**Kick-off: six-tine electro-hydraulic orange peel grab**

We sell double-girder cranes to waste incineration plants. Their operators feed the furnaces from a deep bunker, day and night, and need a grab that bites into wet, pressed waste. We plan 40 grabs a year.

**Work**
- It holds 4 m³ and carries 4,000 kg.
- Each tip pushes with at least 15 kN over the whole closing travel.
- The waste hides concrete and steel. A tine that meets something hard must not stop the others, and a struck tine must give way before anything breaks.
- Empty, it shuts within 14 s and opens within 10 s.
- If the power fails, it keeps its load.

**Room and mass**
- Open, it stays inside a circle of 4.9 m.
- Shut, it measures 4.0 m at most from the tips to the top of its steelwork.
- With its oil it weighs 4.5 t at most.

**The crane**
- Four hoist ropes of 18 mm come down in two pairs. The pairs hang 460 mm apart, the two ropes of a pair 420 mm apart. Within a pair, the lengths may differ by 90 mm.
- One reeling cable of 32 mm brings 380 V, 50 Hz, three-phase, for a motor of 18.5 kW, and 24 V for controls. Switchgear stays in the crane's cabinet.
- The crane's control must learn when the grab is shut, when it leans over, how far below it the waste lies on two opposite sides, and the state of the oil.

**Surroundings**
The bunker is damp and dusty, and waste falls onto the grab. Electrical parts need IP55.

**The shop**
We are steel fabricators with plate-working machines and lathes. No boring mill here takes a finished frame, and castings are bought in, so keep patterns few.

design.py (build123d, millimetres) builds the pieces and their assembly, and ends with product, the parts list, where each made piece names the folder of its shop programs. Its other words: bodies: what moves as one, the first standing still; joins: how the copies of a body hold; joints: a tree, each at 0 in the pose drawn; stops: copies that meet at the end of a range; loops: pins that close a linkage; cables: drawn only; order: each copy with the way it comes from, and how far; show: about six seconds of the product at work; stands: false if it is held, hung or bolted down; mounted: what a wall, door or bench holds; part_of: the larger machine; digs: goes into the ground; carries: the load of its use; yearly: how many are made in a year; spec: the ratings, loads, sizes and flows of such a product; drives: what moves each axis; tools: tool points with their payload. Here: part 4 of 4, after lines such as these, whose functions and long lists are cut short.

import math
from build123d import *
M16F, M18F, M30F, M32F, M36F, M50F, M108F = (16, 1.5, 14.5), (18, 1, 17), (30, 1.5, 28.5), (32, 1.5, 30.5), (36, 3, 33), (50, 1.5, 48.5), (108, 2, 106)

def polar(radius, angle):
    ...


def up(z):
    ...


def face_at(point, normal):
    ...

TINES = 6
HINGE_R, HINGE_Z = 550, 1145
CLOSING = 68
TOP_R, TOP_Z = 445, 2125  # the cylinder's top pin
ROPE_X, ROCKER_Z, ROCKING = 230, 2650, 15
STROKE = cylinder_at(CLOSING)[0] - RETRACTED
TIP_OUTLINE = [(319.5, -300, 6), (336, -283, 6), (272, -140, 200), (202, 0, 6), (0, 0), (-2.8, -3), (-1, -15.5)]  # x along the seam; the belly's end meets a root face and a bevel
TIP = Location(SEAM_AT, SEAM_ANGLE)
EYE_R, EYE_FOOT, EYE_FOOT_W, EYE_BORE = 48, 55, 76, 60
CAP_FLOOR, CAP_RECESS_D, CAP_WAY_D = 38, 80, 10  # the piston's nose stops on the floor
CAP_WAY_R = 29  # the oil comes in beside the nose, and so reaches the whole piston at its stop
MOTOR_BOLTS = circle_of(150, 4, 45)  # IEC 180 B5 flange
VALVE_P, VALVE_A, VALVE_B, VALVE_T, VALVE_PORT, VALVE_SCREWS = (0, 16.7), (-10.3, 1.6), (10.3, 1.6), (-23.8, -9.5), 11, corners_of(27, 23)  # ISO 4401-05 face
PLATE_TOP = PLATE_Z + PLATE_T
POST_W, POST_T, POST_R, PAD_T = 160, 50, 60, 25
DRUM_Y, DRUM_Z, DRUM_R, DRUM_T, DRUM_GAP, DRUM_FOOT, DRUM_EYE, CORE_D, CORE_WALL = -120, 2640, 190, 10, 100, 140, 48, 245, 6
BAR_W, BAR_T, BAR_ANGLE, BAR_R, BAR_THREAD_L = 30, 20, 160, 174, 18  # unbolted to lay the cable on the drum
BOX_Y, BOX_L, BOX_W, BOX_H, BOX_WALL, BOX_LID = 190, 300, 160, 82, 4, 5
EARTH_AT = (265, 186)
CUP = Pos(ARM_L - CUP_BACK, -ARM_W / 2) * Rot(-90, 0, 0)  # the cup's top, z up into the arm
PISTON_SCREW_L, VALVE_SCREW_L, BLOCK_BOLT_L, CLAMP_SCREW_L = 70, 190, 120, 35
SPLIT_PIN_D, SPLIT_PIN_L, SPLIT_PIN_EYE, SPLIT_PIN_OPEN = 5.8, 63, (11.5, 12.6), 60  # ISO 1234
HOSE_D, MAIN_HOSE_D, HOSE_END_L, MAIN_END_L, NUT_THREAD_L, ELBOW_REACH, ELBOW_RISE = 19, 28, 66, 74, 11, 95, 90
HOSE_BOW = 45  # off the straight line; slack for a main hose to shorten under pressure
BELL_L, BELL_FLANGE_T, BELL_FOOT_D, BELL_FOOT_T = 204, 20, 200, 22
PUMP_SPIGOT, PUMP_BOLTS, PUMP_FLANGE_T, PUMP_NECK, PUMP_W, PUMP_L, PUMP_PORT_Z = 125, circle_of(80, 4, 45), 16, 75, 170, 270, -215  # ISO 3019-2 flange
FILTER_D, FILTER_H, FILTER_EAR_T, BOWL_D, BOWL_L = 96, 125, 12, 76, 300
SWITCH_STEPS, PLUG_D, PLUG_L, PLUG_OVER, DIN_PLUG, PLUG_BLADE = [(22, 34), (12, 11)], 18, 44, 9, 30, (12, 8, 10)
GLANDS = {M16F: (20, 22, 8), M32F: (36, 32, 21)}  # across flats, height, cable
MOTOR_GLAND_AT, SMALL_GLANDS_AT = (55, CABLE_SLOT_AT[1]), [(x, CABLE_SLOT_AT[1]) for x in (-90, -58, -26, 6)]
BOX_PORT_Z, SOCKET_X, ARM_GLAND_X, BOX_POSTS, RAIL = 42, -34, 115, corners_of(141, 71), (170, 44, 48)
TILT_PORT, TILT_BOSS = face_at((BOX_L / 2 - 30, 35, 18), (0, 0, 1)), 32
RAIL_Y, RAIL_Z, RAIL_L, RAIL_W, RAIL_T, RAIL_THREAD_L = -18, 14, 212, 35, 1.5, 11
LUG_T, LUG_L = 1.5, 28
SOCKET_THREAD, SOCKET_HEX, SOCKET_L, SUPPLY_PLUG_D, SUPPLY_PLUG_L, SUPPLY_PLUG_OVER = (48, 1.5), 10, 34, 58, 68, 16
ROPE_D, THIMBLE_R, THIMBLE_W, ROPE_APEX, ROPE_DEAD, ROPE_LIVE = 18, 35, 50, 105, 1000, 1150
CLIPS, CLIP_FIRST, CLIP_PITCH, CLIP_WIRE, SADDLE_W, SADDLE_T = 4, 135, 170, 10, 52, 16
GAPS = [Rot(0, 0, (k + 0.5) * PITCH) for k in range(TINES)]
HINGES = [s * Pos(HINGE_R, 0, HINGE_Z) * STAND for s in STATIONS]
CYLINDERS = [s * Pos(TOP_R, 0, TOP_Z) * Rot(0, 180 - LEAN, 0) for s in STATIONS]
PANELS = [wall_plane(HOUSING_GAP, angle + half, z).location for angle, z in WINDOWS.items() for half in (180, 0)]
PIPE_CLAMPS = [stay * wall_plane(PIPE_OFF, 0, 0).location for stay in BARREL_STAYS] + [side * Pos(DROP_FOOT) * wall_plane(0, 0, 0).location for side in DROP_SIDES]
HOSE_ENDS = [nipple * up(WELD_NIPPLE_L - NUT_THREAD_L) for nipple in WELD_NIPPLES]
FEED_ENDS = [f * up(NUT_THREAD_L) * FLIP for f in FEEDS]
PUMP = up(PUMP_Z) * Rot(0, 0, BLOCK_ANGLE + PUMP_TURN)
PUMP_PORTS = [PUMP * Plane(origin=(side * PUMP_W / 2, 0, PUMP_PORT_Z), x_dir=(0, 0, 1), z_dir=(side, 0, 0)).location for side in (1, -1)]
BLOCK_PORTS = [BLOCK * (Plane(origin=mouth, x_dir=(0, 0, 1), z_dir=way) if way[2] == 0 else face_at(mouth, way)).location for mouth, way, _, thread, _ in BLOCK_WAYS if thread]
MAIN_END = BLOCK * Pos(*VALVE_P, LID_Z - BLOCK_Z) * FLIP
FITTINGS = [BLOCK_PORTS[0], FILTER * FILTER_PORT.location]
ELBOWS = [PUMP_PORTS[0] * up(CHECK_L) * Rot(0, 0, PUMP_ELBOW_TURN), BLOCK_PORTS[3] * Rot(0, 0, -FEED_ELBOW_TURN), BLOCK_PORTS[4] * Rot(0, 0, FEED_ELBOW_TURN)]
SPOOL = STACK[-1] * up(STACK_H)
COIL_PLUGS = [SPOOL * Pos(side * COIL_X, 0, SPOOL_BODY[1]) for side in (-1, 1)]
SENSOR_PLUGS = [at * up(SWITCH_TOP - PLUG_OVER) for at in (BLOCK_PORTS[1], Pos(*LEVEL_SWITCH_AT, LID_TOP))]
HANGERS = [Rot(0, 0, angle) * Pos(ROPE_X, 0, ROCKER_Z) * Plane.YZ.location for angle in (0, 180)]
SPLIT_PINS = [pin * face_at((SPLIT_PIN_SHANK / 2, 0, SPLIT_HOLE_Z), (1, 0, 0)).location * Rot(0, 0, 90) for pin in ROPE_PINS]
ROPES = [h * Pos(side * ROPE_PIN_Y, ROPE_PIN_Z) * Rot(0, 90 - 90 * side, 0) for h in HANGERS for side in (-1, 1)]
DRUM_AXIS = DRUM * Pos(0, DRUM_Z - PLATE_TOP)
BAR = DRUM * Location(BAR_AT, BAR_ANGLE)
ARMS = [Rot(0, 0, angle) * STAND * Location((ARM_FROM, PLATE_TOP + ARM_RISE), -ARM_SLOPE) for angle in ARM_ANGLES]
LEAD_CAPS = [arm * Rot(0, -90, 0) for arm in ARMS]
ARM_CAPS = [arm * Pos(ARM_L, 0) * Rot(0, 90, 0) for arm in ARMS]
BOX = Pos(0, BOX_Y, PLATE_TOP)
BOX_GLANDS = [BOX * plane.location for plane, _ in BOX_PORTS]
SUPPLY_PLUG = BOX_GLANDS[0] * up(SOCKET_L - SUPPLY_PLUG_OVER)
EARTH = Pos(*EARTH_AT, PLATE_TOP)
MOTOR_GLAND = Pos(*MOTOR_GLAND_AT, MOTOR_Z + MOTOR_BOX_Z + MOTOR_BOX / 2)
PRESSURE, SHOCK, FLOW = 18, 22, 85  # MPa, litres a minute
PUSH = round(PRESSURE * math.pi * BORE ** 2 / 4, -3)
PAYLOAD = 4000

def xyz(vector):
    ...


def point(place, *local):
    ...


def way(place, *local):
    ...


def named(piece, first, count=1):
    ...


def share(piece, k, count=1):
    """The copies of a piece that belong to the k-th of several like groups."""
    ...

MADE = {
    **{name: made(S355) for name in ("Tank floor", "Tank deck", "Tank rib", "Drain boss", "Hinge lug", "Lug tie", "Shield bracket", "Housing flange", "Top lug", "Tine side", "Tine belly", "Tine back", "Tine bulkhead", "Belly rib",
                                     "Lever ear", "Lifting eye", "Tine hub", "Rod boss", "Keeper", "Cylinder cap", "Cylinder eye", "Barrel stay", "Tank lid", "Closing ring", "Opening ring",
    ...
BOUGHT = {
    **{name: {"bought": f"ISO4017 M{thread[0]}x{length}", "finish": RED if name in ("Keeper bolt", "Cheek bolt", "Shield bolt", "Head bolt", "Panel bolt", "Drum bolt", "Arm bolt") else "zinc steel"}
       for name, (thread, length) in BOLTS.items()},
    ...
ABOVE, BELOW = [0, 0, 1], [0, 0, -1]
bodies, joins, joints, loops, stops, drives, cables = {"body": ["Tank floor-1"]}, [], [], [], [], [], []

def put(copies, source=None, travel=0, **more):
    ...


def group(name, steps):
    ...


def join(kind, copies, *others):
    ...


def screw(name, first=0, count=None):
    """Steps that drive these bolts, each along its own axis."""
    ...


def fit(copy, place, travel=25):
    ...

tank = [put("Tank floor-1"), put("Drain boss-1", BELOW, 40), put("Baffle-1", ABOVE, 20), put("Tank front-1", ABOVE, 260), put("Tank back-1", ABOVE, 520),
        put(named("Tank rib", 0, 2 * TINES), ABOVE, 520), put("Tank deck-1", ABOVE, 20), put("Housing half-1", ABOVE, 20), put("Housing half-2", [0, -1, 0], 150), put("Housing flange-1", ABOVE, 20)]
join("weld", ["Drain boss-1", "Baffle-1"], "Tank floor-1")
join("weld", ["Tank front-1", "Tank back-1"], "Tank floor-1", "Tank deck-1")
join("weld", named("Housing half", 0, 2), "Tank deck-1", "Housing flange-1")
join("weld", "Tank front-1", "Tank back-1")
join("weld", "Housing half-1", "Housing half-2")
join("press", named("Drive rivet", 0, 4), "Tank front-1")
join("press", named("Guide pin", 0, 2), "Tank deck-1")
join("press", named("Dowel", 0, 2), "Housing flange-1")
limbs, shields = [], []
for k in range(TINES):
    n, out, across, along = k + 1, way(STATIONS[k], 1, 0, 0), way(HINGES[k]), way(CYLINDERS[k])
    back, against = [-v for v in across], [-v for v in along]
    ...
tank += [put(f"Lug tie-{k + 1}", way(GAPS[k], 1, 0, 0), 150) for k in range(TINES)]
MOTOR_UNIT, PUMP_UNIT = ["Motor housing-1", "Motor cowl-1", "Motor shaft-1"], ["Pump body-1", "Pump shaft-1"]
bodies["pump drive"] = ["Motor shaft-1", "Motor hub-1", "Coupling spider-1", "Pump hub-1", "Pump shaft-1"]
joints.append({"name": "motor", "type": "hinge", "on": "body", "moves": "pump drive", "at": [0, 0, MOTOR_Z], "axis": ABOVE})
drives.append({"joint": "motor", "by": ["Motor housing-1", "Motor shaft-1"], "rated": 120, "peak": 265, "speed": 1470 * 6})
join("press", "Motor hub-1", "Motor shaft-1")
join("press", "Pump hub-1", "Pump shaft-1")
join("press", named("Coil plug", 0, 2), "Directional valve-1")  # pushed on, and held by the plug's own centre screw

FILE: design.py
power_unit = [
    group("motor", [put(MOTOR_UNIT), put("Motor hub-1", BELOW, 60), put("Coupling spider-1", BELOW, 30), fit("Motor gland-2", MOTOR_GLAND)]),
    group("pump", [put(PUMP_UNIT), put("Pump hub-1", ABOVE, 60)]),
    group("filter", [put("Return filter-1"), fit("Pipe fitting-2", FITTINGS[1], 20)]),
    group("return line", [put("Valve block-1"), put("Block O-ring-1", BELOW, 10), fit("Pressure switch-1", BLOCK_PORTS[1]), fit("Test coupling-1", BLOCK_PORTS[2]), fit("Pipe fitting-1", FITTINGS[0], 20),
                          fit("Return pipe-1", FITTINGS[0], 30), put("@filter", way(FITTINGS[1], 0, 0, -1), 30)]),
    group("power unit", [
        put("Tank lid-1"), put(["Bell gasket-1", "Filter gasket-1"], ABOVE, 10), put("Bell housing-1", ABOVE, BELL_L + 10), put("@motor", ABOVE, 200),
        *(put(f"Motor bolt-{k + 1}", path=[[0, 0, 57], [x, y, 0]]) for k, (x, y) in enumerate(MOTOR_BOLTS)), put(named("Eye bolt", 0, 3), ABOVE, 25),
        put("@return line", ABOVE, BOWL_L + 10), put(named("Block bolt", 0, 4), ABOVE, BLOCK_BOLT_L + 5), *screw("Filter bolt"),
        *(put(f"{valve} valve-1", ABOVE, 20) for valve in ("Relief", "Shock", "Holding", "Directional")), put(named("Valve screw", 0, 4), ABOVE, 260),
        put("Breather-1", ABOVE, 25), put("Level switch-1", ABOVE, 300), fit("Main hose end-1", MAIN_END, 20),
        put("@pump", BELOW, 110), *(put(f"Pump bolt-{k + 1}", path=[[0, 0, -37], way(PUMP, x, y, 0)]) for k, (x, y) in enumerate(PUMP_BOLTS)),
        fit("Suction strainer-1", PUMP_PORTS[1]), fit("Check valve-1", PUMP_PORTS[0]), fit("Hose elbow-1", ELBOWS[0], 20),
        put(named("Coil plug", 0, 2), ABOVE, 20), *(fit(f"Sensor plug-{k + 1}", place, 15) for k, place in enumerate(SENSOR_PLUGS))]),
    put("Lid gasket-1", ABOVE, 680), put("@power unit", ABOVE, 1120), *screw("Lid bolt")]

pipework = [fit("Hose elbow-2", ELBOWS[1], 80), fit("Hose elbow-3", ELBOWS[2], 80)]
for r, name in ((1, "Opening ring-1"), (0, "Closing ring-1")):
    outlets, drops, nipples = (share(piece, r, TINES) for piece in ("Weld outlet", "Drop pipe", "Weld nipple"))
    join("weld", outlets + share("Feed nipple", r), name)
    for outlet, drop, nipple in zip(outlets, drops, nipples):
        join("weld", drop, outlet, nipple)
    inner_halves = [put(f"Pipe clamp-{2 * c + 1}", way(PIPE_CLAMPS[c], 0, 0, -1), 20) for c in range((r + 1) * TINES, (r + 2) * TINES)]
    pipework += [group(f"ring {r + 1}", [put(name), put(outlets + share("Feed nipple", r), BELOW, 15), put(drops, BELOW, 15), put(nipples, BELOW, 15), *inner_halves]), put(f"@ring {r + 1}", ABOVE, 340)]
pipework += [put(named("Clamp spacer", 0, 2 * TINES), ABOVE, 75), put(named("Clamp liner", 0, TINES), ABOVE, 60), put(named("Ring clamp", 0, TINES), ABOVE, 60), *screw("Clamp bolt")]
for c in range(TINES, 3 * TINES):
    pipework += [fit(f"Pipe clamp-{2 * c + 2}", PIPE_CLAMPS[c]), put(share("Clamp screw", c, 2), way(PIPE_CLAMPS[c]), CLAMP_SCREW_L + 10)]
hoses = []
for copies, places in ((named("Hose end", 0, 4 * TINES), HOSE_ENDS), (named("Feed hose end", 0, 2), FEED_ENDS)):
    for copy, place in zip(copies, places):
        gap = min(GAPS, key=lambda g: ((g * Pos(HINGE_R, 0, TOP_Z)).position - place.position).length)
        aside = (gap.inverse() * place).position.Y
        hoses.append(put(copy, path=[[0, 0, -15], way(gap, abs(aside), -aside, 0), way(gap, 400, 0, 0)]))

join("weld", "Collar-1", "Head flange-1", "Head plate-1")
join("weld", named("Post", 0, 2) + named("Post pad", 0, 4) + named("Drum lug", 0, 2), "Head plate-1")
join("weld", "Drum core-1", *named("Drum cheek", 0, 2))
head = [group("head", [put("Head plate-1"), put("Collar-1", BELOW, 20), put("Head flange-1", BELOW, 20), put(named("Post", 0, 2), ABOVE, 20), put(named("Post pad", 0, 4), ABOVE, 320),
                       put(named("Drum lug", 0, 2), ABOVE, 20), *(fit(f"Post bush-{k + 1}", HANGERS[k], POST_T + 10) for k in range(2))]),
        put("Skirt-1", ABOVE, 120), put("@head", ABOVE, 40), *screw("Head bolt"),
        group("box", [put("Terminal box-1"), put("Terminal row-1", ABOVE, 90), *screw("Rail bolt"), put("Tilt switch-1", ABOVE, 90), fit("Supply socket-1", BOX_GLANDS[0]), fit("Motor gland-1", BOX_GLANDS[1]),
                      *(fit(f"Small gland-{k + 1}", place) for k, place in enumerate(BOX_GLANDS[2:]))]),
        put("@box", ABOVE, 450), *screw("Box bolt"), put("Earth lug-1", ABOVE, 20), *screw("Earth bolt"), put("Box lid-1", ABOVE, 20), *screw("Box lid bolt"), fit("Supply plug-1", SUPPLY_PLUG, 20),
        group("drum", [put("Drum cheek-1"), put("Drum core-1", [-1, 0, 0], 20), put("Drum cheek-2", [-1, 0, 0], 20)]), put("@drum", ABOVE, 200), *screw("Drum bolt"),
        put("Cable bar-1", way(BAR, 1, 0, 0), 40), *screw("Bar bolt")]
hangers = []
for k in range(2):
    n, out = k + 1, way(HANGERS[k])
    inward, plates, ties, nipples = [-v for v in out], share("Rocker plate", k, 2), share("Rocker tie", k, 2), share("Grease nipple", TINES + k, 3)
    join("weld", f"Arm-{n}", f"Arm foot-{n}", f"Arm cap-{n}", f"Lead cap-{n}", f"Sensor cup-{n}")
    join("weld", share("Post pad", k, 2), f"Post-{n}")
    join("weld", ties, *plates)
    join("weld", f"Pin stop-{n}", plates[0])
    join("press", f"Post bush-{n}", f"Post-{n}")
    under = way(ARMS[k] * CUP, 0, 0, -1)
    head += [group(f"arm {n}", [put(f"Arm-{n}"), put(f"Sensor cup-{n}", under, 20), fit(f"Arm cap-{n}", ARM_CAPS[k]), fit(f"Lead cap-{n}", LEAD_CAPS[k]),
                                put(f"Arm foot-{n}", BELOW, 50), put(f"Level sensor-{n}", under, 80)]),
             put(f"@arm {n}", ABOVE, 30), *screw("Arm bolt", 4 * k, 4), fit(f"Small gland-{7 + n}", LEAD_CAPS[k], 15)]
    bodies[f"rocker {n}"] = [*plates, *ties, f"Pin stop-{n}", *nipples, *(copy for piece in ("Rope pin", "Rope washer", "Rope nut", "Split pin") for copy in share(piece, k, 3))]
    joints.append({"name": f"rocker {n}", "type": "hinge", "on": "body", "moves": f"rocker {n}", "at": point(HANGERS[k]), "axis": out, "range": [-ROCKING, ROCKING], "holds_by": "load"})
    stops += [{"joint": f"rocker {n}", "at": end, "between": [plates[0], f"Post pad-{2 * k + 1}"]} for end in (-ROCKING, ROCKING)]
    hangers += [group(f"rocker {n}", [put(plates[0]), put(ties, inward, 20), put(plates[1], inward, 20), put(f"Pin stop-{n}", out, 20)]), put(f"@rocker {n}", ABOVE, 200)]
    for r in (2 * k, 2 * k + 1):
        rope, clips = f"Rope end-{r + 1}", share("Rope clip", r, CLIPS)
        bodies[f"rope {r + 1}"] = [f"Thimble-{r + 1}", rope, *clips]
        joints.append({"name": f"rope eye {r + 1}", "type": "hinge", "on": f"rocker {n}", "moves": f"rope {r + 1}", "at": point(ROPES[r]), "axis": out, "range": [-ROCKING, ROCKING], "slack": True, "holds_by": "load"})
        join("linked", rope, f"Thimble-{r + 1}")
        join("clamp", clips, rope)
        hangers += [group(f"rope {r + 1}", [put(f"Thimble-{r + 1}"), put(rope, in_place="wound"), *(put(clip, ABOVE, ROPE_LIVE) for clip in clips)]), put(f"@rope {r + 1}", ABOVE, 150)]
    hangers += [put(share("Rope pin", k, 3), out, 160), put(share("Rope washer", k, 3), inward, 50), put(share("Rope nut", k, 3), inward, 46),
                *(fit(f"Split pin-{p + 1}", SPLIT_PINS[p], SPLIT_PIN_L) for p in range(3 * k, 3 * n)), put(nipples, out, 10)]

order = [*tank, put("Sealing ring-1", BELOW, 10), put("Drain plug-1", BELOW, 25), put("Sight glass-1", [0, 1, 0], 20), put("Data plate-1", [0, -1, 0], 20), put(named("Drive rivet", 0, 4), [0, -1, 0], 15),
         put(named("Dowel", 0, 2) + named("Guide pin", 0, 2), ABOVE, 25), *power_unit, *(step for k in range(len(PANELS)) for step in (fit(f"Louvre panel-{k + 1}", PANELS[k], 250), *screw("Panel bolt", 6 * k, 6))),
         *pipework, *head, *limbs, *hoses, *shields, *hangers]


def leaving(body, place, length):
    """A cable's point at the far end of a fitting, heading away from it."""
    return [body, point(place, 0, 0, length), way(place)]


def entering(body, place, length):
    return [body, point(place, 0, 0, length), way(place, 0, 0, -1)]


def via(position, heading):
    return ["body", xyz(position), [round(v, 4) for v in Vector(heading).normalized()]]


def round_motor(angle, z, climb, turn=1, radius=262):
    return via(polar(radius, angle) + Vector(0, 0, z), polar(turn, angle + 90) + Vector(0, 0, climb))


def lay(d, through, finish="black rubber"):
    cables.append({"d": d, "finish": finish, "through": through})


def terminal(x, y, heading):
    """A lead's end on the terminal row, from the row's middle."""
    return via(point(BOX, x, RAIL_Y + y, BOX_PORT_Z), heading)


def elbow_end(place):
    return place * face_at((0, 0, ELBOW_REACH), (1, 0, 0)).location


def lay_bowed(start, end):
    """A main hose between two fixed ends. It bows out to the side to which it leaves its elbow."""
    first, leaves, last, enters = (Vector(v) for v in start[1:] + end[1:])
    line, turn = (last - first).normalized(), leaves - enters
    aside = (turn - line * turn.dot(line)).normalized()
    lay(MAIN_HOSE_D, [start, via((first + last) / 2 + aside * HOSE_BOW, line * 6 - leaves - enters), end])


# Oil: strainer, pump, check valve, valve block and its stack; A to the closing ring and the piston sides, B to the opening ring and the rod sides; T by a pipe through the filter.
# The holding valve meters the oil that a falling tine or load drives out. Between it and the cylinders the shock valve lets a struck or snagged tine give way.
# Hoses are SAE 100R19, 280 bar, with least bend radii of 65 (DN10) and 120 (DN19).
LOOP_R, LOOP_Z = (462, 440), (1687, 1640)
for k in range(TINES):
    for r, barrel in ((0, k), (1, (k + 1) % TINES)):
        lay(HOSE_D, [leaving("body", HOSE_ENDS[r * TINES + k], HOSE_END_L), via(point(GAPS[k], LOOP_R[r], (2 * r - 1) * 14, LOOP_Z[r]), way(GAPS[k], 0, 2 * r - 1, 0)),
                     entering(f"barrel {barrel + 1}", HOSE_ENDS[(2 + r) * TINES + barrel], HOSE_END_L)])
for r in (0, 1):
    lay_bowed(leaving("body", elbow_end(ELBOWS[1 + r]), ELBOW_RISE), entering("body", FEED_ENDS[r], MAIN_END_L))
lay_bowed(leaving("body", elbow_end(ELBOWS[0]), ELBOW_RISE), entering("body", MAIN_END, MAIN_END_L))

# Electrics. Fuses of 50 A, contactor, overload and thermistor relays, the 24 V supply with its 4 A fuse, and the controller stand in the crane's cabinet.
# One reeling cable (4 x 10 + 14 x 1.5 mm2) is plugged into the box's inlet.
# 380 V three-phase, 50 Hz, 36 A, from the motor contactor: motor cable 4 x 10 mm2 with a thermistor pair; its earth core goes from the earth terminal to the motor's frame.
#   That terminal earths the box through its rail, and the body by a lead of its own to a bolt in the head plate.
# 24 V DC, 4 A, from the cabinet's supply: closing coil and opening coil, 1.5 A each, from two relay outputs, each by its own cable and keyed plug;
#   pressure switch (grab shut) and oil level and temperature switch, by M12 plugs, and the tilt switch in the box, to digital inputs;
#   the two level sensors, by leads inside the arms, to 4 to 20 mA inputs.
# Opening is timed; at its end the pump's regulator and the relief valve take the flow.
# The crane's emergency stop drops the contactor and both coils; the holding valve then locks the oil in.
# That doesn't yet hold each tine: a heavily loaded cylinder can pass its oil to the others, and a burst hose would let the tines open.
REEL_D, MOTOR_CABLE_D, LEAD_D, TILT_LEAD_D, CHAIN_D = 32, GLANDS[M32F][2], 6, 4, 7
WRAP_R, WRAP_QUARTERS, WRAP_SHIFT = (CORE_D + REEL_D) / 2 + 2, 9, DRUM_GAP / 2 - REEL_D / 2 - 1
SLACK = [((-215, -300, 3860), (-0.1, 0, -1)), ((-275, -300, 3380), (0, 0, -1)), ((-195, -300, 3090), (0.75, 0, -0.65)), ((-55, -255, 3000), (1, 0.35, -0.43)), ((33, -225, 2870), (0, 0, -1))]
CHAIN = [((-245, -290, 3560), (0.33, 0.5, -1)), ((-5, 60, 2845), (0.36, 0.25, -1)), ((125, 85, PLATE_TOP), (0.2, 0, -1))]
wrap = [via(point(DRUM_AXIS, *tuple(polar(WRAP_R, 180 + 45 * e))[:2], WRAP_SHIFT * max(1 - e / 8, -1)), way(DRUM_AXIS, *tuple(polar(1, 270 + 45 * e))[:2], -0.04 * (e < 16))) for e in range(2 * WRAP_QUARTERS)]
under_bar = via(point(BAR, WRAP_R - BAR_R, 0, WRAP_SHIFT), way(BAR, 0, 1, 0))
lay(REEL_D, [*(via(*spot) for spot in SLACK), under_bar, *wrap, entering("body", SUPPLY_PLUG, SUPPLY_PLUG_L)])
lay(MOTOR_CABLE_D, [entering("body", BOX_GLANDS[0], -8), terminal(SOCKET_X, -RAIL[1] / 2, (0, 1, 0))])
lay(CHAIN_D, [via(spot, heading) for spot, heading in CHAIN], "zinc steel")
lay(MOTOR_CABLE_D, [leaving("body", BOX_GLANDS[1], -8), entering("body", MOTOR_GLAND, -60)])
for side, rank, colour in ((-1.5, 1, "brown"), (-0.5, -1, "black"), (0.5, -1, "grey"), (1.5, 1, "green")):  # the motor cable's cores
    lay(LEAD_D, [via(point(BOX, MOTOR_GLAND_AT[0] + math.copysign(4, side), MOTOR_GLAND_AT[1] - BOX_Y + 4 * rank, 8), ABOVE),
                 terminal(MOTOR_GLAND_AT[0] + 10 * side, RAIL[1] / 2, (0, -1, 0))], f"{colour} plastic")
for gland, plug, length, route in (
        (2, COIL_PLUGS[0], DIN_PLUG + 18, [round_motor(150, 2260, -0.25), round_motor(205, 2160, -0.7)]),
        (3, COIL_PLUGS[1], DIN_PLUG + 18, [round_motor(145, 2210, -0.6, radius=245)]),
        (4, SENSOR_PLUGS[0], PLUG_L, [round_motor(130, 2270, -0.2, radius=225), round_motor(180, 2220, -0.3, radius=215), round_motor(235, 2120, -0.9, radius=215), via(polar(310, 252) + Vector(0, 0, 1720), BELOW)]),
        (5, SENSOR_PLUGS[1], PLUG_L, [round_motor(120, 2160, -1.5, radius=240)])):
    lay(LEAD_D, [terminal(max(SMALL_GLANDS_AT[gland - 2][0], 10 - RAIL[0] / 2), RAIL[1] / 2, (0, 1, 0)), leaving("body", BOX_GLANDS[gland], -8), leaving("body", BOX_GLANDS[gland], 45), *route, entering("body", plug, length)])
for k, route in enumerate(([via((140, -10, PLATE_TOP + 20), (0, -1, 0)), via((200, -115, PLATE_TOP + 33), (0.85, -0.5, 0))], [])):
    lay(LEAD_D, [terminal((0.5 - k) * RAIL[0], -7, (1 - 2 * k, 0, 0)), leaving("body", BOX_GLANDS[6 + k], -BOX_WALL - 16), leaving("body", BOX_GLANDS[6 + k], 30), *route, entering("body", LEAD_CAPS[k], 30), entering("body", LEAD_CAPS[k], -30),
                 via(point(ARMS[k] * CUP, -34, 0, 42), way(ARMS[k] * CUP, 1, 0, 0)), entering("body", ARMS[k] * CUP, 10)])
lay(TILT_LEAD_D, [leaving("body", BOX * TILT_PORT.location, 32), via(point(BOX, BOX_L / 2 - 50, 23, 73), (-1, -0.6, 0)), terminal(RAIL[0] / 2 - 10, RAIL[1] / 2, (-0.3, -1, -0.8))])

lay(LEAD_D, [terminal(RAIL[0] / 2, EARTH_AT[1] - BOX_Y - RAIL_Y, (1, 0, 0)), leaving("body", BOX_GLANDS[8], 30), via(point(EARTH, -LUG_L, 0, 4.5), (1, 0, 0))], "green plastic")


def oil(inlet, outlet, bore):
    return {"of": "oil", "bar": 10 * PRESSURE, "in": point(inlet), "out": point(outlet), "bore": bore}


STROKES = [f"stroke {k + 1}" for k in range(TINES)]
TIP_POINT = TIP * Pos((Vector(TIP_OUTLINE[0][:2]) + Vector(TIP_OUTLINE[1][:2])) / 2)
product = {
    "name": "Electro-hydraulic orange peel grab, six tines, 4 m3",
    "yearly": 40,
    "part_of": "waste bunker crane",
    "pieces": {**{name: {"folder": name.lower().replace(" ", "_"), **entry} for name, entry in MADE.items()}, **BOUGHT},
    "bodies": bodies,
    "joins": joins,
    "joints": joints,
    "loops": loops,
    "stops": stops,
    "drives": drives,
    "tools": [{"on": f"Tine tip-{k + 1}", "at": point(HINGES[k] * TIP_POINT), "payload_kg": round(PAYLOAD / TINES)} for k in range(TINES)],
    "cables": cables,
    "order": order,
    "show": [{"move": {**dict.fromkeys(STROKES, round(STROKE, 1)), "motor": 1440}, "seconds": 3},
             {"move": {"motor": 1800}, "seconds": 0.8, "steady": True},
             {"move": {**dict.fromkeys(STROKES, 0), "motor": 2880}, "seconds": 2.2}],
    "carries": [{"on": named("Tine belly", 0, TINES), "newtons": round(PAYLOAD * 9.81)}],
    "digs": [copy for piece, count in (("Tine tip", 1), ("Tine belly", 1), ("Tine back", 1), ("Wear plate", 1), ("Tine side", 2)) for copy in named(piece, 0, count * TINES)],
    "stands": False,
    "mounted": named("Rope end", 0, 4),  # the ropes run on up to the crane's hoist drums
    "spec": {"size": [4400, None, None], "grams": 4000000,
             "work": [{"drive": "stroke 1", "by": "fluid", "out": "tine 1", "travel": CLOSING, "newtons": 30e6, "rated": PUSH}],
             "flows": [oil(MAIN_END * up(MAIN_END_L - 5), SPOOL * Pos(*VALVE_P, 10), 10),
                       *(oil(FEED_ENDS[r] * up(MAIN_END_L - 5), HOSE_ENDS[r * TINES] * up(HOSE_END_L - 5), 7) for r in (0, 1)),
                       oil(HOSE_ENDS[2 * TINES] * up(HOSE_END_L - 5), CYLINDERS[0] * Pos(0, CAP_WAY_R, EYE_FOOT + CAP_FLOOR - CAP_WAY_D / 2), 7)],
             "volts": 380, "watts": 18500, "ip": 55,
             "loads": [{"in": "Barrel-1", "bar": 10 * SHOCK}, {"in": "Closing ring-1", "bar": 10 * SHOCK}]},
}
